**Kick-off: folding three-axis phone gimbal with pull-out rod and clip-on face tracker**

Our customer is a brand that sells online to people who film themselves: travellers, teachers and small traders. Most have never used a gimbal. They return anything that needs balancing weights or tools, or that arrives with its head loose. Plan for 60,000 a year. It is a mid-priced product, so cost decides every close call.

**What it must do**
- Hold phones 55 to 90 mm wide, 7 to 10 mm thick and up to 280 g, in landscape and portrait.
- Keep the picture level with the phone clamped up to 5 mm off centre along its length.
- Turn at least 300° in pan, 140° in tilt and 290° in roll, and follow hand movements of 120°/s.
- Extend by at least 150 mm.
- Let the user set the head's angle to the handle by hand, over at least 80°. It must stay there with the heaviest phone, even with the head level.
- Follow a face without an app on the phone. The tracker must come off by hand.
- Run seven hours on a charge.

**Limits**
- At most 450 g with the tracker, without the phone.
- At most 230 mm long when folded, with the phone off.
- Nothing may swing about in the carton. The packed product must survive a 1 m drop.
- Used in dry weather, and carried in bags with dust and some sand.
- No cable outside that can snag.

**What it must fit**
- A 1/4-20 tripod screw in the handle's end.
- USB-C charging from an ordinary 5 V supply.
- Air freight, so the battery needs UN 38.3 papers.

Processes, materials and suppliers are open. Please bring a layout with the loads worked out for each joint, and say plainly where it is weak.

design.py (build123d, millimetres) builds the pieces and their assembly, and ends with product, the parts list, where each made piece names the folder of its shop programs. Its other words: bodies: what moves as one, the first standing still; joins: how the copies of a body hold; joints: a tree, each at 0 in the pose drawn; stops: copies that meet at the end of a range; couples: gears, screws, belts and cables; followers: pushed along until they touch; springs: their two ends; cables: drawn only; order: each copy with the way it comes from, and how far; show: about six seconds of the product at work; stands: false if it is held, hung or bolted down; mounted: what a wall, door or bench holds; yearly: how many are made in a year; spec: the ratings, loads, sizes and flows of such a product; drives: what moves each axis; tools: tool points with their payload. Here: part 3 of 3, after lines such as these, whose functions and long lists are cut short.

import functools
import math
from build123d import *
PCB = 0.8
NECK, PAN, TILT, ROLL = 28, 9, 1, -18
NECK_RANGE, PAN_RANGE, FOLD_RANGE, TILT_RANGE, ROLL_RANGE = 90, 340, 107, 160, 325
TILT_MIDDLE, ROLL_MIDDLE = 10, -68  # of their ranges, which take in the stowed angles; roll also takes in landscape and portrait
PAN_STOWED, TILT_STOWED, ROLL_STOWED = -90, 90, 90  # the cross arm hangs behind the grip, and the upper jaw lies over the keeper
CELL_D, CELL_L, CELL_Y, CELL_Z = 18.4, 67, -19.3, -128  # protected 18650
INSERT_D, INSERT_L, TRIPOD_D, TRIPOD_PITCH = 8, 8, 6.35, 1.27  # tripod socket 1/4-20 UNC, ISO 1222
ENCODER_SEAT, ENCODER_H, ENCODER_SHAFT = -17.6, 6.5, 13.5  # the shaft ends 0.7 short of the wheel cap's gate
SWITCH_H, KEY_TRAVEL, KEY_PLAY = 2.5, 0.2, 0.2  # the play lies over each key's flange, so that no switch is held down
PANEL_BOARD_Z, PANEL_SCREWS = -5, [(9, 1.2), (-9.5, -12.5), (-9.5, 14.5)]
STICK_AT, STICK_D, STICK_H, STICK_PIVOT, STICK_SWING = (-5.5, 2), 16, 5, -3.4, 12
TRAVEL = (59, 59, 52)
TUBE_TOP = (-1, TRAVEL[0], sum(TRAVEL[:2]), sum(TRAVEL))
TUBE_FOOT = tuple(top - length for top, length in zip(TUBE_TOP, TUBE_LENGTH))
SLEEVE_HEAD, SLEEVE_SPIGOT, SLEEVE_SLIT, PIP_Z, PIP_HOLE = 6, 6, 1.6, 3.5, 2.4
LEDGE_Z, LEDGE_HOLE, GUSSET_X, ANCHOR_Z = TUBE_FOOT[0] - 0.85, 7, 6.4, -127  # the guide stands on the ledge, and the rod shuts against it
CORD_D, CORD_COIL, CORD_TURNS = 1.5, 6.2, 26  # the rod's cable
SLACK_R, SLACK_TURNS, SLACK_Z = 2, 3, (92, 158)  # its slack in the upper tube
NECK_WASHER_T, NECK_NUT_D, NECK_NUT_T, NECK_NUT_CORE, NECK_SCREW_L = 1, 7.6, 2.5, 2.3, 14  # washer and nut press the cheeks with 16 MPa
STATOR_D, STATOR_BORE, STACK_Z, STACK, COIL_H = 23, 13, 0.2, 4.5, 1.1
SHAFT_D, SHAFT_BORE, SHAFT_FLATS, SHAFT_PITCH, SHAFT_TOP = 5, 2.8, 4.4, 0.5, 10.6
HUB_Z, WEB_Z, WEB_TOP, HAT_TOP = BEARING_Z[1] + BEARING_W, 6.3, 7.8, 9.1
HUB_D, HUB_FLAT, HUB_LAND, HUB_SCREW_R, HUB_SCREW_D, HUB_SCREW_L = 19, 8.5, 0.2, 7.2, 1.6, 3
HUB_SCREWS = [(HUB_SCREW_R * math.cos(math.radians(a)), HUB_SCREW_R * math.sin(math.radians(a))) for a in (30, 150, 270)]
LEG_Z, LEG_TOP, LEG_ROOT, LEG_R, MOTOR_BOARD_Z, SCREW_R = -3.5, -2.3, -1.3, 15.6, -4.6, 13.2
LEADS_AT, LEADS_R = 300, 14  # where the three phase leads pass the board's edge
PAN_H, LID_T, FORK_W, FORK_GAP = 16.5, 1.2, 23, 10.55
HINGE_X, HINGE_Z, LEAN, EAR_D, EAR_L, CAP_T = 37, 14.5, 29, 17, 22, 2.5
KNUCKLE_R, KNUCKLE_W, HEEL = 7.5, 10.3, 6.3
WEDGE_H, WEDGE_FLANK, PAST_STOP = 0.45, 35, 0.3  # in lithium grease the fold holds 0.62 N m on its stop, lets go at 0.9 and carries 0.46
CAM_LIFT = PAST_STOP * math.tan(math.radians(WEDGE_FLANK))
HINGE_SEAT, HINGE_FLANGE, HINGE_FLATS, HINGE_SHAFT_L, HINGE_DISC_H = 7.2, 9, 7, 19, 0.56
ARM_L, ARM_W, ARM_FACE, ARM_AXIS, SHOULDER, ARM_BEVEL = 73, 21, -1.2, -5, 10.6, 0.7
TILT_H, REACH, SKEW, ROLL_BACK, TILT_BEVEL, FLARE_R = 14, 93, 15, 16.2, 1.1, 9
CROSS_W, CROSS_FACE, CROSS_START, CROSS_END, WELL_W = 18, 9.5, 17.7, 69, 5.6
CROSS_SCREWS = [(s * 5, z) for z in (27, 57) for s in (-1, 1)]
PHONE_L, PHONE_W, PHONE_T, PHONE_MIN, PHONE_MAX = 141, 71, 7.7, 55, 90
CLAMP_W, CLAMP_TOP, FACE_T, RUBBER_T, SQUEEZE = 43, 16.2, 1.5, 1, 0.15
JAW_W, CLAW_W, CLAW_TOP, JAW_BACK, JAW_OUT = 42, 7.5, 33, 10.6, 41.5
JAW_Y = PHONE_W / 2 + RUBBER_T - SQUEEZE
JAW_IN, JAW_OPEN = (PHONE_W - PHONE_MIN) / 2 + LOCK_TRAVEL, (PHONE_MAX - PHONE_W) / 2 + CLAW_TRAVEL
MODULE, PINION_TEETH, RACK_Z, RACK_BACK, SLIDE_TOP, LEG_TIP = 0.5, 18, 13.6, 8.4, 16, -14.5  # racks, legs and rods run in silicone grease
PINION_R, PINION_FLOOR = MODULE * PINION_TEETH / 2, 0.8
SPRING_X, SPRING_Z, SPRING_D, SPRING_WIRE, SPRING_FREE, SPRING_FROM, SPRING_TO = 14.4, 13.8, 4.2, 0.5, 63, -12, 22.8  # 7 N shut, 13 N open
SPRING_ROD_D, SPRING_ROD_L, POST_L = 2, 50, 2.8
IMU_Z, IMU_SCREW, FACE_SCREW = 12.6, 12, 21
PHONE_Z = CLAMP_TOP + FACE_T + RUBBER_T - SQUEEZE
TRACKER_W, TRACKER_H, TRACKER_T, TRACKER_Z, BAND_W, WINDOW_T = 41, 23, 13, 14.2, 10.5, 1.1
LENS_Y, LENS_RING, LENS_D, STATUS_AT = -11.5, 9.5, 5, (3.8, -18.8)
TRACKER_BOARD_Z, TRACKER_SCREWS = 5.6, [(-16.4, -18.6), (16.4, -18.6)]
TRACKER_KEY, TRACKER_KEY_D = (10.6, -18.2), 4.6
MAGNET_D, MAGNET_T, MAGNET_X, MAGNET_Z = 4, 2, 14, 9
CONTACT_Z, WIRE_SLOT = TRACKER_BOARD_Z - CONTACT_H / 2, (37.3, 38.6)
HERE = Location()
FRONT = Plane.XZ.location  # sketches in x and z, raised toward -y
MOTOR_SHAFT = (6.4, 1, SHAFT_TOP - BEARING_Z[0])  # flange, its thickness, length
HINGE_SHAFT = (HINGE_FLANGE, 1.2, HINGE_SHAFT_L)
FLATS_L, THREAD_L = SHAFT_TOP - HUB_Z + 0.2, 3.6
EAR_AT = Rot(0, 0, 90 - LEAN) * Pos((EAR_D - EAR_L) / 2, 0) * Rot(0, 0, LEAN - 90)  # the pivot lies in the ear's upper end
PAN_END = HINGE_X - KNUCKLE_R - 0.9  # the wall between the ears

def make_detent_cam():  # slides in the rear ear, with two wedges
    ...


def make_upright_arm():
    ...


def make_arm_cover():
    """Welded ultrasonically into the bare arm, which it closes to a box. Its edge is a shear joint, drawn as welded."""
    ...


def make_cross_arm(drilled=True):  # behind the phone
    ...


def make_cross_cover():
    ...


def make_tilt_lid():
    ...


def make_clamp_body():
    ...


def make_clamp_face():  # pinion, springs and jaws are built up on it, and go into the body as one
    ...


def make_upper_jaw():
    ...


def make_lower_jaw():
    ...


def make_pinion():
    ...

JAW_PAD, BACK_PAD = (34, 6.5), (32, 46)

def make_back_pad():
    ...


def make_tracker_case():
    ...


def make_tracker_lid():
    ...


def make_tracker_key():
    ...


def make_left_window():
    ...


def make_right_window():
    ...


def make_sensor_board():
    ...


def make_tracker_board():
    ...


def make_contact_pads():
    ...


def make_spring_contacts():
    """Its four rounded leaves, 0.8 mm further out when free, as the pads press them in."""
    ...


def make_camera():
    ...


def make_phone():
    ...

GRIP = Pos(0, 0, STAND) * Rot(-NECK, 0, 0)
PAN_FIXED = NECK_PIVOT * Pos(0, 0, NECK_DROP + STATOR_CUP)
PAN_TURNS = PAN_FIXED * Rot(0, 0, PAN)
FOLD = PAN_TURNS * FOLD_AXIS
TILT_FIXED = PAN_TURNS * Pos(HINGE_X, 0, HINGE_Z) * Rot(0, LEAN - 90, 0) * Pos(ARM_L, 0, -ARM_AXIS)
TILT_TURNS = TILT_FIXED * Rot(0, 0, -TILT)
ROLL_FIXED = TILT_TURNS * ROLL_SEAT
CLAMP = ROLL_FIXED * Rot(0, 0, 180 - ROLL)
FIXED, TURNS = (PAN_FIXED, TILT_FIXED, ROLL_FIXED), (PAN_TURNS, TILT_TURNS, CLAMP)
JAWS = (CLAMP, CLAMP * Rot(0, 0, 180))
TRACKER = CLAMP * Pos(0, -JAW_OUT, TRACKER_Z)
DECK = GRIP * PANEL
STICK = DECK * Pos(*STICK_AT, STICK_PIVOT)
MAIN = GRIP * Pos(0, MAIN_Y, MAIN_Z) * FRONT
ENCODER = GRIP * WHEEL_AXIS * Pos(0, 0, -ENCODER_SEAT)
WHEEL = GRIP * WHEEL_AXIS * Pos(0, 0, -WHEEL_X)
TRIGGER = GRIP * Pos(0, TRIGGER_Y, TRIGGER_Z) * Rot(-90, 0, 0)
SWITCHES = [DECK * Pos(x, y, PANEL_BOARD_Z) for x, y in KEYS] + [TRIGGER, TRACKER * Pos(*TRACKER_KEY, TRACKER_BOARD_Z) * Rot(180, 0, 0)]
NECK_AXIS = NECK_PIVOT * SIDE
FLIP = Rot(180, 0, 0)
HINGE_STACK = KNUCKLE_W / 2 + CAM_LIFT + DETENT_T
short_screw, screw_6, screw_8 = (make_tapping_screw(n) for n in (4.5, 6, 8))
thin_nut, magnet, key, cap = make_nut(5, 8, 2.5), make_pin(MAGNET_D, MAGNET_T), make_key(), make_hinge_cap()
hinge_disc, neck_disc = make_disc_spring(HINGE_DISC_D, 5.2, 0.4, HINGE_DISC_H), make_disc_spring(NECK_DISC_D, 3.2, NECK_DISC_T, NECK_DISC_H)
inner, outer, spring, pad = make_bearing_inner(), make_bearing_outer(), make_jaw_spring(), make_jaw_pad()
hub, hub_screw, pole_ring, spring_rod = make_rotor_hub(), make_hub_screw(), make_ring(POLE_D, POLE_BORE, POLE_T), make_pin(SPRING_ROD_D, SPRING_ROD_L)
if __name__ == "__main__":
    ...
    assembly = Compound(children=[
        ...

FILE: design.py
        FOLD * Pos(0, 0, -KNUCKLE_W / 2 - CAM_LIFT) * make_detent_cam(),  # Detent cam-1
        *[FOLD * Pos(0, 0, -HINGE_STACK - (k + k % 2) * HINGE_DISC_H) * Rot(180 * (1 - k % 2), 0, 0) * hinge_disc for k in range(3)],  # Hinge spring
        FOLD * Pos(0, 0, -HINGE_STACK - 3 * HINGE_DISC_H) * FLIP * thin_nut,  # Hinge nut-1
        *[FOLD * EAR_AT * turn * Pos(0, 0, FORK_W / 2 + 0.02) * cap for turn in (HERE, Rot(0, 0, -2 * LEAN) * Rot(0, 180, 0))],  # Hinge cap
        TILT_FIXED * make_upright_arm(),  # Upright arm-1
        TILT_FIXED * Pos(0, 0, ARM_FACE) * make_arm_cover(),  # Arm cover-1
        TILT_TURNS * make_cross_arm(),  # Cross arm-1
        TILT_TURNS * Pos(0, 0, TILT_H - LID_T) * make_tilt_lid(),  # Tilt lid-1
        TILT_TURNS * FRONT * Pos(0, 0, -CROSS_FACE) * make_cross_cover(),  # Cross cover-1
        *[TILT_TURNS * FRONT * Pos(x, z, -CROSS_FACE) * screw_6 for x, z in CROSS_SCREWS],  # Cover screw
        CLAMP * make_clamp_body(),  # Clamp body-1
        CLAMP * Pos(0, 0, IMU_Z) * make_sensor_board(),  # Sensor board-1
        *[place * Pos(0, IMU_SCREW, IMU_Z + PCB) * short_screw for place in JAWS],  # Sensor screw
        JAWS[0] * make_upper_jaw(),  # Upper jaw-1
        JAWS[1] * make_lower_jaw(),  # Lower jaw-1
        *[place * Pos(-SPRING_X, SPRING_TO, SPRING_Z) * FRONT * spring for place in JAWS],  # Jaw spring
        *[place * Pos(-SPRING_X, SPRING_TO + POST_L, SPRING_Z) * FRONT * spring_rod for place in JAWS],  # Spring rod
        *[place * Pos(0, JAW_Y, PHONE_Z + 0.3 + JAW_PAD[1] / 2) * FRONT * pad for place in JAWS],  # Jaw pad
        CLAMP * Pos(0, 0, RACK_Z) * make_pinion(),  # Pinion-1
        CLAMP * make_clamp_face(),  # Clamp face-1
        *[place * Pos(0, FACE_SCREW, WEB_Z) * FLIP * screw_6 for place in JAWS],  # Face screw
        CLAMP * Pos(0, 0, CLAMP_TOP + FACE_T) * make_back_pad(),  # Back pad-1
        *[TRACKER * Pos(s * MAGNET_X, y, MAGNET_Z) * FRONT * magnet for y in (MAGNET_T, -0.05) for s in (-1, 1)],  # Magnet
        TRACKER * make_tracker_case(),  # Tracker case-1
        TRACKER * make_tracker_lid(),  # Tracker lid-1
        TRACKER * Pos(*TRACKER_KEY) * make_tracker_key(),  # Tracker key-1
        TRACKER * Pos(0, 0, TRACKER_T - WINDOW_T) * make_left_window(),  # Left window-1
        TRACKER * Pos(0, 0, TRACKER_T - WINDOW_T) * make_right_window(),  # Right window-1
        TRACKER * Pos(0, 0, TRACKER_BOARD_Z) * make_tracker_board(),  # Tracker board-1
        *[TRACKER * Pos(x, y, TRACKER_BOARD_Z) * FLIP * short_screw for x, y in TRACKER_SCREWS],  # Tracker screw
        TRACKER * Pos(0, LENS_Y, TRACKER_BOARD_Z + PCB) * make_camera(),  # Camera-1
        TRACKER * Pos(0, 0, CONTACT_Z) * make_contact_pads(),  # Contact pads-1
        TRACKER * Pos(0, 0, CONTACT_Z) * make_spring_contacts(),  # Spring contacts-1
        CLAMP * Pos(0, 0, PHONE_Z) * make_phone(),  # Phone-1
    ])


def point(frame, *at):
    return [round(v, 3) for v in (frame * Pos(*at)).position]


def way(frame, *along):
    return [round(v, 5) for v in (frame * Pos(*along)).position - frame.position]


def copies(name, *numbers):
    return [f"{name}-{n}" for n in numbers or (1,)]


def each(*names):
    return [f"{name}-1" for name in names]


def put(names, frame=HERE, along=(0, 0, 1), travel=30):
    return {"put": [names] if isinstance(names, str) else names, "from": way(frame, *along), "travel": travel}


def moved(name, *path):
    return {"put": [name], "path": list(path)}


def group(name, first, *steps):
    return {"group": name, "steps": [{"put": [first]}, *steps]}


UP, DOWN, AHEAD, BEHIND = (0, 0, 1), (0, 0, -1), (0, -1, 0), (0, 1, 0)


def stator_side(k):
    return [f"{name}-{k + 1}" for name in ("Motor board", "Motor base", "Stator")] + copies("Motor screw", 3 * k + 1, 3 * k + 2, 3 * k + 3) + copies("Bearing outer ring", 2 * k + 1, 2 * k + 2)


def hub_screws(k):
    return copies("Hub screw", 3 * k + 1, 3 * k + 2, 3 * k + 3)

def rotor_side(k):
    return [f"{name}-{k + 1}" for name in ("Motor shaft", "Bearing spacer", "Angle magnet", "Rotor hub", "Rotor", "Shaft nut")] + copies("Bearing inner ring", 2 * k + 1, 2 * k + 2) + hub_screws(k)


def motor_steps(k):
    """On the bench the motor is closed and preloaded, its phase leads are plugged in, and the next joint's wires are plugged in and led through the shaft.
    It is held over its cup to take the plug that waits there, and then lowered while that lead's slack is drawn back."""
    at, n = FIXED[k], k + 1
    bearing = lambda i: [f"Bearing outer ring-{i}", f"Bearing inner ring-{i}"]
    return [group(f"spacer {n}", f"Bearing spacer-{n}", put(f"Angle magnet-{n}", at, DOWN)),
            group(f"motor {n}", f"Motor base-{n}", put(bearing(2 * n - 1), at, DOWN), put(f"@spacer {n}", at), put(bearing(2 * n), at), put(f"Stator-{n}", at), put(f"Motor shaft-{n}", at, DOWN),
                  put(f"Rotor hub-{n}", at), put(f"Shaft nut-{n}", at), put(f"Motor board-{n}", at, DOWN)),
            put(f"@motor {n}", at), put(copies("Motor screw", 3 * n - 2, 3 * n - 1, 3 * n), at)]


def link_steps(k, link):
    """The link, with the rotor bonded in it, goes onto the hub."""
    name = link.lower()
    return [group(name, f"{link}-1", put(f"Rotor-{k + 1}", TURNS[k], DOWN)), put(f"@{name}", TURNS[k]), put(hub_screws(k), TURNS[k])]


def made(finish="#2a2b2e plastic", material="PC-ABS", **more):
    return {"material": material, "finish": finish, **more}


def bought(name, material, finish, grams, **more):
    return {"bought": name, "material": material, "finish": finish, "grams": grams, **more}


def tapped(d, pitch, z0, z1, places=((0, 0),)):
    return [{"male": False, "d": d, "pitch": pitch, "from": point(HERE, x, y, z0), "to": point(HERE, x, y, z1)} for x, y in places]


def shaft_thread(length):
    return [{"male": True, "d": SHAFT_D, "pitch": SHAFT_PITCH, "from": [0, 0, length - THREAD_L], "to": [0, 0, length]}]


NYLON, TUBE = made("#3c3e42 plastic", "PA6-GF30"), made("black anodised", "aluminium 6063-T6")
FILM, SLEEVE, BOARD = made("black plastic", "PET", flexible=True), made("white plastic", "PA6"), made("green", "FR4")
RUBBER, OPAL, STEEL = made("black rubber", "rubber EPDM"), made("white plastic", "PC"), made("steel", "stainless steel 420")
PIECES = {
    "Rear shell": made(), "Front shell": made(), "Grip pad": RUBBER, "Mouth ring": made("#64676c paint", "ABS"),
    "Tripod insert": made("nickel", "brass C360", threads=tapped(TRIPOD_D, TRIPOD_PITCH, 0, INSERT_L)),
    "Cell foam": made("dark grey foam", "foam"),
    "Panel": made("black plastic", "PC"), "Light bar": made("clear", "PC"), "Key": made("#3c3e42 plastic", "ABS"), "Joystick cap": made(material="ABS"), "Trigger": made(material="ABS"),
    "Wheel": made("#4a4c50 plastic", "ABS"), "Wheel cap": made(material="ABS"),
    "Rod guide": made("aluminium", "aluminium 6063-T6"), "Lower tube": TUBE, "Middle tube": TUBE, "Upper tube": TUBE,
    "Guide liner": FILM, "Lower liner": FILM, "Middle liner": FILM, "Lower sleeve": SLEEVE, "Middle sleeve": SLEEVE, "Upper sleeve": SLEEVE, "Brake pad": RUBBER,
    "Rod tip": made("black paint", "zinc"), "Pan base": NYLON, "Pan housing": NYLON, "Pan lid": made("#3c3e42 plastic"), "Hinge cap": made("#3c3e42 plastic", "ABS"),
    "Motor base": made("aluminium", "aluminium A380"), "Motor shaft": made("stainless steel", "stainless steel 303", threads=shaft_thread(MOTOR_SHAFT[2])),
    "Hinge shaft": made("stainless steel", "stainless steel 303", threads=shaft_thread(HINGE_SHAFT[2])), "Detent plate": STEEL, "Detent cam": STEEL,
    "Bearing spacer": made("stainless steel", "stainless steel 303"),
    "Rotor hub": made("blackened steel", "sintered steel", threads=tapped(HUB_SCREW_D, 0.35, WEB_TOP, HUB_Z + HUB_LAND, HUB_SCREWS)),
    "Neck nut": made("blackened steel", "sintered steel", threads=tapped(3, 0.5, NECK_NUT_T, 0)),
    "Upright arm": NYLON, "Arm cover": NYLON, "Cross arm": NYLON, "Cross cover": NYLON, "Tilt lid": made("#3c3e42 plastic"),
    "Clamp body": made(material="PA6-GF30"), "Clamp face": made(), "Upper jaw": NYLON, "Lower jaw": NYLON, "Pinion": made("white plastic", "acetal (POM)"), "Jaw spring": made("steel", "spring steel"), "Jaw pad": RUBBER, "Back pad": RUBBER,
    "Tracker case": made(), "Tracker lid": made(), "Tracker key": made(material="ABS"), "Left window": OPAL, "Right window": OPAL,
    **{f"{name} board": BOARD for name in ("Main", "Panel", "Wheel", "Trigger", "Motor", "Sensor", "Tracker")},
}
MOTOR = "frameless outer-rotor gimbal motor 2305, 12 slots, 14 poles, 10 ohm, 0.083 N m/A, 0.7 A peak, leads with plug"
BEARING = "ball bearing MR115ZZ 5 x 11 x 4"
SWITCH, JOYSTICK = "tactile switch 4.2 x 3.2 x 2.5, surface mount, 3 N", "thumb joystick 13 x 13, two 10 k tracks, spring centred"
ENCODER_UNIT = f"rotary encoder 11 mm, surface mount, 20 detents, D-shaft 6 x {ENCODER_SHAFT}"
BOUGHT = {
    "Stator": bought(MOTOR, "laminated silicon steel, copper", "copper", 10), "Rotor": bought(MOTOR, "steel ring with neodymium magnets", "nickel", 9.6),
    "Bearing outer ring": bought(BEARING, "bearing steel", "steel", 1.1), "Bearing inner ring": bought(BEARING, "bearing steel", "steel", 0.45),
    "Shaft nut": {"bought": "ISO4035 M5x0.5"}, "Hinge nut": {"bought": "ISO4035 M5x0.5"}, "Neck screw": {"bought": f"ISO7380 M3x{NECK_SCREW_L}", "finish": "blackened steel"},
    "Hub screw": {"bought": f"ISO7045 M{HUB_SCREW_D}x{HUB_SCREW_L}", "finish": "blackened steel"}, "Spring rod": {"bought": f"ISO2338 {SPRING_ROD_D}x{SPRING_ROD_L}"},
    "Neck washer": bought("hardened washer 3.2 x 8 x 1", "steel C45", "blackened steel", 0.33),
    "Angle magnet": bought("ring magnet 9 x 6.5 x 2, magnetised across, neodymium", "neodymium", "nickel", 0.45),
    "Hinge spring": bought("disc spring DIN 2093 B, 10 x 5.2 x 0.4, 209 N", "spring steel 51CrV4", "blackened steel", 0.18, flexible=True),
    "Neck spring": bought("disc spring 8 x 3.2 x 0.5, free height 0.7, 357 N", "spring steel 51CrV4", "blackened steel", 0.17, flexible=True),
    "Tip pin": bought("slotted spring pin 1.5 x 8, ISO 8752", "spring steel", "blackened steel", 0.07), "Magnet": {"bought": "MAGNET 4x2"},
    **{f"{name} screw": {"bought": f"TAPPING 1.7x{length}", "finish": "blackened steel"}
       for name, length in (("Shell", 8), ("Main board", 6), ("Motor", 6), ("Face", 6), ("Panel", 4.5), ("Trigger", 4.5), ("Cover", 6), ("Sensor", 4.5), ("Tracker", 4.5))},
    "Cell": bought("lithium-ion cell 18650, 3.7 V, 2600 mAh, 10 A, with protection board, thermistor and plug", "steel can", "blue plastic", 47),
    "Spring contacts": bought("spring contact block, 4 ways at 2 mm, right angle, surface mount, gold plated, 0.6 N a way at working height", "pa6, phosphor bronze", "black plastic", 0.2),
    "Contact pads": bought("contact pad block, 4 ways at 2 mm, gold plated, with leads and plug", "pa6, brass", "black plastic", 0.2),
    "Camera": bought("VGA camera module 8.5 x 8.5, GC0308 sensor in a lens holder, 3.3 V, 0.07 W, 8-bit parallel video", "plastic, glass", "black plastic", 0.7),
    "Switch": bought(SWITCH, "pa6", "steel", 0.06), "Switch button": bought(SWITCH, "pom", "black plastic", 0.01),
    "Joystick": bought(JOYSTICK, "pa6, steel", "steel", 1.2), "Joystick lever": bought(JOYSTICK, "pom", "black plastic", 0.1),
    "Encoder": bought(ENCODER_UNIT, "zinc steel", "zinc steel", 4.2), "Encoder shaft": bought(ENCODER_UNIT, "aluminium", "aluminium", 1),
    "Phone": bought("smartphone 141 x 71 x 7.7", "glass", "#16222b plastic", 174, prop=True),
}

# Supply: the 18650 cell (3.7 V, 10 A, behind its protection and an 8 A fuse, on two contacts a pole); USB-C (5 V) charges it at 1 A, also while the gimbal runs.
#   Motor rail, 9 V, 2 A: a synchronous step-up converter (6.1 A from the cell at 3.3 V), a switch and a 2 A fuse on the main board. A long press on the power key
#   cuts it, and so does the controller when it sags. It runs up the coiled cable and on from socket to socket through the three motor boards to the sensor board,
#   with its return and two serial wires. Its 18 W carry all three motors at their peak (15.6 W), the cable's loss (1.3 W), the boards and the tracker.
#   3.3 V: a 2 uA regulator keeps the main controller awake to the power key; a second one, which it switches, feeds radio, panel, wheel and trigger.
#   Switched off, the gimbal draws about 20 uA. Each motor, sensor and tracker board has a regulator of its own.
# Each motor: three leads and a plug to the bridge on its own board; 7.4 V drives 0.7 A through its 10 ohm and the bridge.
#   Two Hall sensors on that board read the rotor; two more read the two-pole ring on the shaft, which tells at power-on which of the seven pole pairs it is.
# Inertial sensor: on the sensor board in the clamp. Joystick, keys and lights: the panel board's five wires. Wheel and trigger: a lead each.
# Tracker: the motor rail behind a 0.5 A fuse and a serial pair, from the sensor board through a rolling loop to four pads on the lower jaw.
#   Off the gimbal its USB-C socket feeds it. The grip's radio serves the phone alone.
# The wires pass shafts, duct and well with bare contacts and get their plugs afterwards; the lids go on last.
# The rod's cable has four cores (28 AWG for the rail) in one jacket, heat-set to a coil that is 39 mm long when shut and passes all sleeves below the upper one
#   with 0.5 mm to spare. The grip's gusset holds its lower end, and its upper end is bonded in the upper sleeve
PLUG_H = 1
MOTOR_IN, MOTOR_OUT, PHASES_R = (-10.5, 0), (5.25, 9.1), 10.3
SENSOR_IN, SENSOR_OUT, PANEL_OUT, WHEEL_OUT, TRIGGER_OUT = (-4.6, -7), (4, -7), (1, 11), (10, 0), (0, 5.8)
MAIN_PLUGS = {"cell": (0, -15.8), "rod": (9.5, 9.5), "panel": (1.5, 17), "wheel": (-10.5, 0), "trigger": (-10.5, -8.5)}
WIRE_D, WIRE_COLOURS = 0.6, ("red", "black", "white", "yellow", "blue")


def on(body, frame, *points):
    return [(body, Vector(*point(frame, *p))) for p in points]


def cable(d, colour, route):
    return {"d": d, "finish": f"{colour} plastic", "through": [[body, [round(v, 2) for v in p]] for body, p in route]}


def loom(route, count=4, d=WIRE_D, colours=WIRE_COLOURS):
    """Loose wires side by side along one route."""
    wires, side = [[] for _ in range(count)], Vector(0.3, 0.5, 0.8)
    for i, (body, p) in enumerate(route):
        along = (route[min(i + 1, len(route) - 1)][1] - route[max(i - 1, 0)][1]).normalized()
        side = (side - along * side.dot(along)).normalized()
        for k, wire in enumerate(wires):
            a = 2 * math.pi * k / count
            wire.append((body, p + (side * math.cos(a) + along.cross(side) * math.sin(a)) * (d / 2 / math.sin(math.pi / count))))
    return [cable(d, colour, wire) for colour, wire in zip(colours, wires)]


def through_shaft(k, fixed, turning):
    x, y = MOTOR_OUT
    return (on(fixed, FIXED[k], (x, y, MOTOR_BOARD_Z - PLUG_H), (0.72 * x, 0.72 * y, -7.7), (0.35 * x, 0.35 * y, -8.75), (0.11 * x, 0.11 * y, -8.4), (0, 0, -6.4), (0, 0, 0))
            + on(turning, TURNS[k], (0, 0, 5), (0, 0, 8.6)))


def main_plug(name):
    return on("grip", MAIN, (*MAIN_PLUGS[name], PCB + PLUG_H))


def cord_coil(steps=6):
    """The coil as the rod draws it out; each turn goes with the stage that it lies in."""
    low, high = ANCHOR_Z - 1, TUBE_FOOT[3] - SLEEVE_HEAD - 2
    pitch, count = (high - low) / CORD_TURNS, CORD_TURNS * steps
    r = math.sqrt((CORD_COIL - CORD_D) ** 2 - (pitch / math.pi) ** 2) / 2
    route = []
    for k in range(count - 1):
        a, z = 2 * math.pi * k / steps, low + k * pitch / steps
        route += on(("grip", "lower tube", "middle tube", "upper tube")[4 * k // count], GRIP, (-r * math.sin(a), -r * math.cos(a), z))
    return route


def cord_slack(steps=6):
    """Loose turns in the upper tube, which pay out through the rod tip's groove as the neck bends."""
    (low, high), count = SLACK_Z, SLACK_TURNS * steps
    return [(SLACK_R * math.sin(2 * math.pi * k / steps), SLACK_R * math.cos(2 * math.pi * k / steps), low + (high - low) * k / count) for k in range(count + 1)]


MOTOR_PLUG = (*MOTOR_IN, MOTOR_BOARD_Z - PLUG_H)
CABLES = [
    cable(CORD_D, "black", main_plug("rod") + on("grip", GRIP, (9, -14, -28), (7.6, -16, -36), (7, -15.8, -46), (6.7, -13.5, -54), (6.4, -10.2, -60), (6.3, -8.6, -68), (6.3, -8.6, -90), (6.4, -8.5, -108),
                                                 (7.2, -8.3, -117), (8.6, -6.8, -122.5), (8.3, -4.9, -126), (GUSSET_X, -4.2, ANCHOR_Z), (3.2, -3.3, ANCHOR_Z - 0.8))
          + cord_coil() + on("upper tube", GRIP, (1, 0, 76), (0, 0, 80), *cord_slack(), (0, 2.3, 161), (0, 2.4, 168), (0, 3.1, 172.5), (0, 3.7, 176))
          + on("pan base", PAN_FIXED, (0, 3.5, -14.5), (-0.6, 2.9, -10.8), (-2.9, 2.3, -8.7), (-6.8, 1.2, -7.9), MOTOR_PLUG)),
    *loom(through_shaft(0, "pan base", "pan housing") + on("pan housing", PAN_TURNS, (0.7, 0, 11), (3.2, 0.4, 12.3), (8, 4, 11.8), (13, 5, 11.5), (19, 2, 10.6), (PAN_END - 4, 0, 10), (PAN_END - 0.8, 0, 10.1))
          + on("upright arm", TILT_FIXED, *[(x - ARM_L, 0, z) for x, z in ((-4.6, -1.2), (-1.5, 0.3), (2, 0.2), (4.8, -2), (7.5, -3.7), (13, -5))], (-47, 0, -6), (-32, 0, -6.3), (-17, 0, -6.4), MOTOR_PLUG)),
    *loom(through_shaft(1, "upright arm", "cross arm") + on("cross arm", TILT_TURNS, (0, 0.6, 10.7), (0, 3, 11.8), (0, 7, 11.2), (0, 10.4, 11.8), (0, 12, 14.5), (0, 12.6, 24), (0, 14, 45), (0, 16, 62))
          + on("cross arm", ROLL_FIXED, (-17, 0, -6), MOTOR_PLUG)),
    *loom(through_shaft(2, "cross arm", "clamp") + on("clamp", CLAMP, (-0.35, -0.5, 10.6), (-1.8, -2.6, 11.65), (*SENSOR_IN, IMU_Z - PLUG_H))),
    *[cable(0.4, "orange", on(body, place * Rot(0, 0, LEADS_AT), (10.2, y, STACK_Z - COIL_H), (12.2, y, -1.7), (LEADS_R - 0.2, y, -3), (LEADS_R, y, -4.4), (LEADS_R - 1.1, y, -5.5), (PHASES_R, y, MOTOR_BOARD_Z - PLUG_H)))
      for body, place in zip(("pan base", "upright arm", "cross arm"), FIXED) for y in (-0.8, 0, 0.8)],
    *loom(on("grip", GRIP, (-6.3, -18, CELL_Z + CELL_L), (-6.3, -17.2, -58), (-4.6, -14.4, -55.6), (-1.4, -12.4, -54)) + main_plug("cell"), 5, 1, ("red", "red", "white", "black", "black")),
    *loom(main_plug("panel") + on("grip", GRIP, (1.5, -13, -12.5), (1.5, -16, -11.5), (1.2, -18.5, -14.5)) + on("grip", DECK, (1, 14.5, -8), (*PANEL_OUT, PANEL_BOARD_Z - PCB - PLUG_H)), 5),
    *loom(main_plug("wheel") + on("grip", GRIP, (-13.6, -12.2, -32.5), (-15.8, -10, -32.7), (-14.8, -5.5, -33)) + on("grip", ENCODER, (-WHEEL_OUT[0], 0, PLUG_H - ENCODER_H))),
    *loom(main_plug("trigger") + on("grip", GRIP, (-13.6, -12.2, -41), (-15.8, -10, -41), (-14.5, -4, -41), (-11, 5, -41), (-7, 10.6, -41), (-4, 11.7, -41)) + on("grip", TRIGGER, (*TRIGGER_OUT, PLUG_H)), 2),
    *loom(on("clamp", CLAMP, (*SENSOR_OUT, IMU_Z - PLUG_H), (6.2, -11.5, 10.8), (8.6, -14.7, 9.1), (11.2, -15.5, 8.5), (14, -14, 8.4), (15.4, -10, 8.3), (15.9, -4.5, 8.3), (16, -2.9, 9.7))
          + on("lower jaw", CLAMP, (16.1, -4.5, 11.1), (16.2, -10, 11.1), (16.2, -30, 11.1), (15.9, -36.2, 11.3), (14.6, -37.9, 11.9), (8, -37.95, 14.6), (2.4, -38, 17.9), (0, 1.5 - JAW_OUT, TRACKER_Z + CONTACT_Z)), d=0.35),
]

STRAIGHT, ROD = {"neck": -NECK}, way(GRIP, *UP)
STAGES = ("lower", "middle", "upper")
BUTTONS = (("power key", "Key-1", "grip"), ("mode key", "Key-2", "grip"), ("trigger", "Trigger-1", "grip"), ("tracker key", "Tracker key-1", "lower jaw"))
PHONE_OUT = 95
STOWED = {**STRAIGHT, "phone": PHONE_OUT, "roll": ROLL - ROLL_STOWED, "jaws": -JAW_IN, "tilt": TILT + TILT_STOWED, "pan": PAN_STOWED - PAN}
RACK = math.radians(PINION_R)  # mm a degree


def hinge(name, fixed, moves, frame, **more):
    return {"name": name, "type": "hinge", "on": fixed, "moves": moves, "at": point(frame, 0, 0, 0), "axis": way(frame, *UP), **more}


def slide(name, fixed, moves, frame, along, travel, **more):
    return {"name": name, "type": "slide", "on": fixed, "moves": moves, "at": point(frame, 0, 0, 0), "axis": way(frame, *along), "range": travel, **more}


def about(middle, travel):
    return [middle - travel / 2, middle + travel / 2]


product = {
    "name": "Three-axis phone gimbal with pull-out rod and face tracker",
    "yearly": 60000,
    "pieces": {**{name: {"folder": name.lower().replace(" ", "_"), **entry} for name, entry in PIECES.items()}, **BOUGHT},
    "bodies": {
        "grip": each("Rear shell", "Front shell"),
        "lower tube": each("Lower tube", "Lower sleeve", "Lower liner") + copies("Brake pad", 1, 2),
        "middle tube": each("Middle tube", "Middle sleeve", "Middle liner") + copies("Brake pad", 3, 4),
        "upper tube": each("Upper tube", "Upper sleeve", "Rod tip", "Tip pin") + copies("Brake pad", 5, 6),
        "pan base": each("Pan base", "Neck screw", "Neck washer", "Neck nut") + copies("Neck spring", 1, 2, 3, 4) + stator_side(0),
        "pan housing": each("Pan housing", "Pan lid", "Hinge shaft", "Hinge nut") + copies("Hinge spring", 1, 2, 3) + copies("Hinge cap", 1, 2) + rotor_side(0),
        "detent cam": each("Detent cam"),
        "upright arm": each("Upright arm", "Arm cover", "Detent plate") + stator_side(1),
        "cross arm": each("Cross arm", "Cross cover", "Tilt lid") + copies("Cover screw", 1, 2, 3, 4) + rotor_side(1) + stator_side(2),
        "clamp": each("Clamp body", "Clamp face", "Sensor board", "Back pad") + copies("Sensor screw", 1, 2) + copies("Face screw", 1, 2) + copies("Jaw spring", 1, 2) + copies("Spring rod", 1, 2) + rotor_side(2),
        "upper jaw": each("Upper jaw", "Jaw pad"),
        "lower jaw": each("Lower jaw", "Tracker case", "Tracker lid", "Left window", "Right window", "Tracker board", "Camera", "Contact pads", "Spring contacts") + ["Jaw pad-2", "Switch-4"] + copies("Magnet", 1, 2, 3, 4) + copies("Tracker screw", 1, 2),
        "pinion": each("Pinion"),
        "phone": each("Phone"),
        "wheel": each("Wheel", "Wheel cap", "Encoder shaft"),
        "joystick": each("Joystick cap", "Joystick lever"),
        **{name: [cap, f"Switch button-{k + 1}"] for k, (name, cap, _) in enumerate(BUTTONS)},
    },
    "joins": [
        *[[f"{a}-1", f"{b}-1", how] for a, b, how in (
            ("Grip pad", "Rear shell", "glue"), ("Mouth ring", "Rear shell", "glue"), ("Tripod insert", "Rear shell", "press"), ("Cell foam", "Rod guide", "glue"),
            ("Panel", "Front shell", "glue"), ("Light bar", "Panel", "glue"), ("Joystick", "Panel board", "solder"), ("Joystick cap", "Joystick lever", "snap"),
            ("Encoder", "Wheel board", "solder"), ("Wheel", "Encoder shaft", "glue"), ("Wheel cap", "Wheel", "glue"),
            ("Guide liner", "Rod guide", "glue"), ("Lower liner", "Lower tube", "glue"), ("Middle liner", "Middle tube", "glue"),
            *[(f"{n.title()} sleeve", f"{n.title()} tube", how) for n in STAGES for how in ("glue", "snap")], ("Rod tip", "Upper tube", "glue"), ("Tip pin", "Rod tip", "press"),
            ("Pan lid", "Pan housing", "glue"), ("Arm cover", "Upright arm", "weld"), ("Tilt lid", "Cross arm", "glue"), ("Back pad", "Clamp face", "glue"), ("Jaw pad", "Upper jaw", "glue"),
            ("Tracker lid", "Tracker case", "glue"), ("Left window", "Tracker case", "glue"), ("Right window", "Tracker case", "glue"), ("Camera", "Tracker board", "solder"),
            ("Spring contacts", "Tracker board", "solder"), ("Contact pads", "Lower jaw", "glue"), ("Detent plate", "Upright arm", "glue"))],
        ["Jaw pad-2", "Lower jaw-1", "glue"],
        ["Hinge nut-1", "Hinge shaft-1", "glue"], ["Neck nut-1", "Neck screw-1", "glue"], *[[f"Shaft nut-{k}", f"Motor shaft-{k}", "glue"] for k in (1, 2, 3)],
        *[[f"Switch-{k + 1}", name, "solder"] for k, name in enumerate(each("Panel board", "Panel board", "Trigger board", "Tracker board"))],
        *[[f"Brake pad-{k + 1}", f"{STAGES[k // 2].title()} sleeve-1", "glue"] for k in range(6)],
        *[[f"Hinge cap-{k}", "Pan housing-1", "glue"] for k in (1, 2)],
        *[[f"{a}-{k}", f"{b}-{k}", "glue"] for a, b in (("Stator", "Motor base"), ("Motor board", "Motor base"), ("Angle magnet", "Bearing spacer")) for k in (1, 2, 3)],
        *[[f"Spring rod-{k}", "Clamp face-1", "glue"] for k in (1, 2)],
        *[[f"Rotor-{k + 1}", name, "glue"] for k, name in enumerate(each("Pan housing", "Cross arm", "Clamp body"))],
        *[[f"Bearing outer ring-{k + 1}", f"Motor base-{k // 2 + 1}", "press"] for k in range(6)],
        *[[f"Magnet-{k + 1}", name, "glue"] for k, name in enumerate(each("Lower jaw", "Lower jaw", "Tracker case", "Tracker case"))],
        ["Magnet-1", "Magnet-3", "magnet"], ["Magnet-2", "Magnet-4", "magnet"],
    ],
    "joints": [
        *[slide(f"{name} stage", fixed, f"{name} tube", GRIP * Pos(0, 0, TUBE_TOP[k] - 15), UP, [-TRAVEL[k], 0], after=STRAIGHT, holds_by=[f"Brake pad-{2 * k + 1}", tube_round_it])
          for k, (name, fixed, tube_round_it) in enumerate(zip(STAGES, ("grip", "lower tube", "middle tube"), each("Rod guide", "Lower tube", "Middle tube")))],
        hinge("neck", "upper tube", "pan base", NECK_AXIS, range=[-NECK, NECK_RANGE - NECK], holds_by=each("Pan base", "Rod tip")),
        hinge("pan", "pan base", "pan housing", PAN_FIXED, range=about(-PAN, PAN_RANGE)),
        hinge("fold", "pan housing", "upright arm", FOLD, range=[0, FOLD_RANGE], after=STOWED, holds_by=each("Detent cam", "Detent plate")),
        slide("detent", "pan housing", "detent cam", FOLD * Pos(0, 0, -KNUCKLE_W / 2 - 1), DOWN, [0, WEDGE_H - CAM_LIFT]),
        hinge("tilt", "upright arm", "cross arm", TILT_FIXED, range=about(TILT + TILT_MIDDLE, TILT_RANGE)),
        hinge("roll", "cross arm", "clamp", ROLL_FIXED, range=about(ROLL - ROLL_MIDDLE, ROLL_RANGE)),
        slide("jaws", "clamp", "upper jaw", JAWS[0] * Pos(0, 10, SPRING_Z), BEHIND, [-JAW_IN, JAW_OPEN], after={"phone": PHONE_OUT}),
        slide("phone", "clamp", "phone", CLAMP * Pos(0, 0, PHONE_Z + PHONE_T / 2), (-1, 0, 0), [0, PHONE_OUT], comes_out=True, holds_by=each("Jaw pad", "Phone")),
        hinge("pinion", "clamp", "pinion", CLAMP * Pos(0, 0, RACK_Z + 1)),
        slide("lower jaw", "clamp", "lower jaw", JAWS[1] * Pos(0, 10, SPRING_Z), BEHIND, [-JAW_IN, JAW_OPEN]),
        hinge("wheel", "grip", "wheel", ENCODER, holds_by=each("Encoder", "Encoder shaft")),
        {**hinge("joystick", "grip", "joystick", STICK, range=about(0, 2 * STICK_SWING), holds_by=each("Joystick", "Joystick lever")), "type": "ball"},
        *[slide(name, fixed, name, place * Pos(0, 0, 1.5), DOWN, [0, KEY_TRAVEL], holds_by=[f"Switch-{k + 1}", f"Switch button-{k + 1}"]) for k, ((name, _, fixed), place) in enumerate(zip(BUTTONS, SWITCHES))],
    ],
    "stops": [
        *[{"joint": f"{name} stage", "at": 0, "between": each(f"{name.title()} sleeve", liner)} for name, liner in zip(STAGES, ("Guide liner", "Lower liner", "Middle liner"))],
        *[{"joint": f"{name} stage", "at": -travel, "between": each(f"{name.title()} sleeve", floor)} for name, travel, floor in zip(STAGES, TRAVEL, ("Rear shell", "Lower sleeve", "Middle sleeve"))],
        *[{"joint": "neck", "at": at, "between": each("Pan base", "Rod tip")} for at in (-NECK, NECK_RANGE - NECK)],
        {"joint": "fold", "at": 0, "between": each("Upright arm", "Pan housing")},
        {"joint": "fold", "at": FOLD_RANGE, "between": each("Arm cover", "Pan lid")},
        *[{"joint": "jaws", "at": at, "between": each("Upper jaw", "Clamp body")} for at in (-JAW_IN, JAW_OPEN)],
        *[{"joint": name, "at": KEY_TRAVEL, "between": [f"Switch button-{k + 1}", f"Switch-{k + 1}"]} for k, (name, _, _) in enumerate(BUTTONS)],
    ],
    "couples": [
        {"follows": "pinion", "drive": "jaws", "ratio": 1 / RACK, "between": each("Pinion", "Upper jaw")},
        {"follows": "lower jaw", "drive": "pinion", "ratio": RACK, "between": each("Lower jaw", "Pinion")},
    ],
    "followers": [{"joint": "detent", "between": each("Detent cam", "Detent plate"), "toward": -1}],
    "springs": [{"copy": f"Jaw spring-{k + 1}", "from": ["clamp", point(place, -SPRING_X, SPRING_TO, SPRING_Z)], "to": [name, point(place, -SPRING_X, SPRING_FROM, SPRING_Z)]}
                for k, (name, place) in enumerate(zip(("upper jaw", "lower jaw"), JAWS))]
               + [{"copy": "Hinge spring-1", "from": ["pan housing", point(FOLD, 0, 0, -HINGE_STACK - HINGE_DISC_H)], "to": ["detent cam", point(FOLD, 0, 0, -HINGE_STACK)]}],
    "drives": [{"joint": name, "by": [f"Stator-{k + 1}", f"Rotor-{k + 1}"], "rated": 0.03, "peak": 0.058, "speed": 120, "brake": False} for k, name in enumerate(("pan", "tilt", "roll"))],
    "tools": [{"on": "Clamp face-1", "at": point(CLAMP, 0, 0, PHONE_Z + PHONE_T / 2), "payload_kg": 0.28}],
    "cables": CABLES,
    "order": [
        *[group(f"{name} sleeve", f"{name.title()} sleeve-1", put(copies("Brake pad", 2 * k + 1, 2 * k + 2), GRIP, UP)) for k, name in enumerate(STAGES)],
        group("upper stage", "Upper tube-1", put("@upper sleeve", GRIP, DOWN)),
        group("middle stage", "Middle tube-1", put("Middle liner-1", GRIP, UP, 50), put("@upper stage", GRIP, DOWN, 160), put("@middle sleeve", GRIP, DOWN)),
        group("lower stage", "Lower tube-1", put("Lower liner-1", GRIP, UP, 50), put("@middle stage", GRIP, DOWN, 230), put("@lower sleeve", GRIP, DOWN)),
        group("rod", "Rod guide-1", put("Guide liner-1", GRIP, UP, 60), put("@lower stage", GRIP, DOWN, 300), put("Rod tip-1", GRIP), put("Tip pin-1", GRIP, (1, 0, 0)), put("Cell foam-1", GRIP, AHEAD)),
        group("encoder", "Wheel board-1", put(each("Encoder", "Encoder shaft"), ENCODER)),
        group("trigger board", "Trigger board-1", put(["Switch-3", "Switch button-3"], TRIGGER)),
        group("panel board", "Panel board-1", *[put([f"Switch-{k}", f"Switch button-{k}"], DECK) for k in (1, 2)], put(each("Joystick", "Joystick lever"), DECK)),
        group("panel", "Panel-1", put("Light bar-1", DECK, DOWN), put(copies("Key", 1, 2), DECK, DOWN)),
        group("front", "Front shell-1", put("@panel", DECK), moved("@panel board", way(DECK, 0, 0, -5.5), way(GRIP, 0, 45, 0)), put(copies("Panel screw", 1, 2, 3), DECK, DOWN), put("Joystick cap-1", DECK)),
        {"put": ["Rear shell-1"]},
        put("Tripod insert-1", GRIP, DOWN), put("Trigger-1", GRIP, AHEAD, 45), put("@trigger board", GRIP, AHEAD, 45), put(copies("Trigger screw", 1, 2), GRIP, AHEAD),
        put("@encoder", GRIP, AHEAD, 45), put("@rod", GRIP, AHEAD, 45), put("Main board-1", GRIP, AHEAD), put(copies("Main board screw", 1, 2, 3), GRIP, AHEAD), put("Cell-1", GRIP, AHEAD),
        put("@front", GRIP, AHEAD, 60), put(copies("Shell screw", *range(1, 7)), GRIP, BEHIND, 45), put("Grip pad-1", GRIP, BEHIND, 40),
        put("Mouth ring-1", GRIP, UP, 195), put("Wheel-1", WHEEL), put("Wheel cap-1", WHEEL),
        # The head is built outward from the rod, so that each cup is open when its lead arrives
        put("Pan base-1", PAN_FIXED), put("Neck nut-1", NECK_AXIS, DOWN), put("Neck washer-1", NECK_AXIS), *[put(f"Neck spring-{k}", NECK_AXIS) for k in (1, 2, 3, 4)], put("Neck screw-1", NECK_AXIS),
        *motor_steps(0), *link_steps(0, "Pan housing"),
        group("upright arm", "Upright arm-1", put("Arm cover-1", TILT_FIXED), put("Detent plate-1", FOLD, DOWN)),
        put("@upright arm", TILT_FIXED, (1, 0, 0), 40), put("Hinge shaft-1", FOLD), put("Detent cam-1", FOLD, DOWN), *[put(f"Hinge spring-{k}", FOLD, DOWN) for k in (1, 2, 3)],
        put("Hinge nut-1", FOLD, DOWN), put("Hinge cap-1", FOLD), put("Hinge cap-2", FOLD, DOWN),
        *motor_steps(1), put("Pan lid-1", PAN_TURNS), *link_steps(1, "Cross arm"),
        *motor_steps(2), put("Tilt lid-1", TILT_TURNS), moved("Cross cover-1", way(TILT_TURNS, 0, -5, 0), way(TILT_TURNS, 30, 0, 0)), put(copies("Cover screw", 1, 2, 3, 4), TILT_TURNS, AHEAD),
        *link_steps(2, "Clamp body"),
        group("upper jaw", "Upper jaw-1", put("Jaw pad-1", JAWS[0], AHEAD)),
        group("lower jaw", "Lower jaw-1", put("Jaw pad-2", JAWS[1], AHEAD), put(copies("Magnet", 1, 2) + each("Contact pads"), JAWS[1], BEHIND)),
        group("slides", "Clamp face-1", *[step for k, place in enumerate(JAWS, 1) for step in (put(f"Spring rod-{k}", place, BEHIND, 55), put(f"Jaw spring-{k}", place, AHEAD, 55))],
              put("Pinion-1", CLAMP, DOWN), put("@upper jaw", CLAMP, DOWN), put("@lower jaw", CLAMP, DOWN)),
        put("Sensor board-1", CLAMP), put(copies("Sensor screw", 1, 2), CLAMP), put("@slides", CLAMP), put(copies("Face screw", 1, 2), CLAMP, DOWN), put("Back pad-1", CLAMP),
        group("tracker", "Tracker case-1", put(copies("Magnet", 3, 4), TRACKER, BEHIND), put(each("Left window", "Right window"), TRACKER),
              group("tracker board", "Tracker board-1", put("Camera-1", TRACKER), put(["Switch-4", "Switch button-4"], TRACKER, DOWN), put("Spring contacts-1", TRACKER, DOWN)),
              put("@tracker board", TRACKER, DOWN), put(copies("Tracker screw", 1, 2), TRACKER, DOWN),
              group("tracker lid", "Tracker lid-1", put("Tracker key-1", TRACKER)), put("@tracker lid", TRACKER, DOWN)),
        put("@tracker", TRACKER, DOWN, 20), put("Phone-1", CLAMP, (-1, 0, 0), 110),
    ],
    "show": [
        {"move": {"pan": 70, "roll": LEAN + ROLL}, "seconds": 1.2},
        {"move": {"pan": -105, "tilt": 35}, "seconds": 1.8},
        {"move": {"pan": 0, "tilt": -50, "wheel": 180}, "seconds": 1.2},
        {"move": {"tilt": 0, "roll": LEAN + ROLL + 90}, "seconds": 1.2},
        {"move": {"roll": 0}, "seconds": 1},
    ],
    "stands": False,
    "mounted": each("Rear shell"),  # a hand or a tripod holds it
    "spec": {
        "grams": 397,
        "volts": 3.7, "run_hours": 7, "mates": [["Tripod insert-1", "1/4-20"]],
        "loads": [{"joint": "neck", "newton_metres": 0.55}, {"joint": "fold", "newton_metres": 0.46}],  # the head held level, with a 280 g phone
    },
}
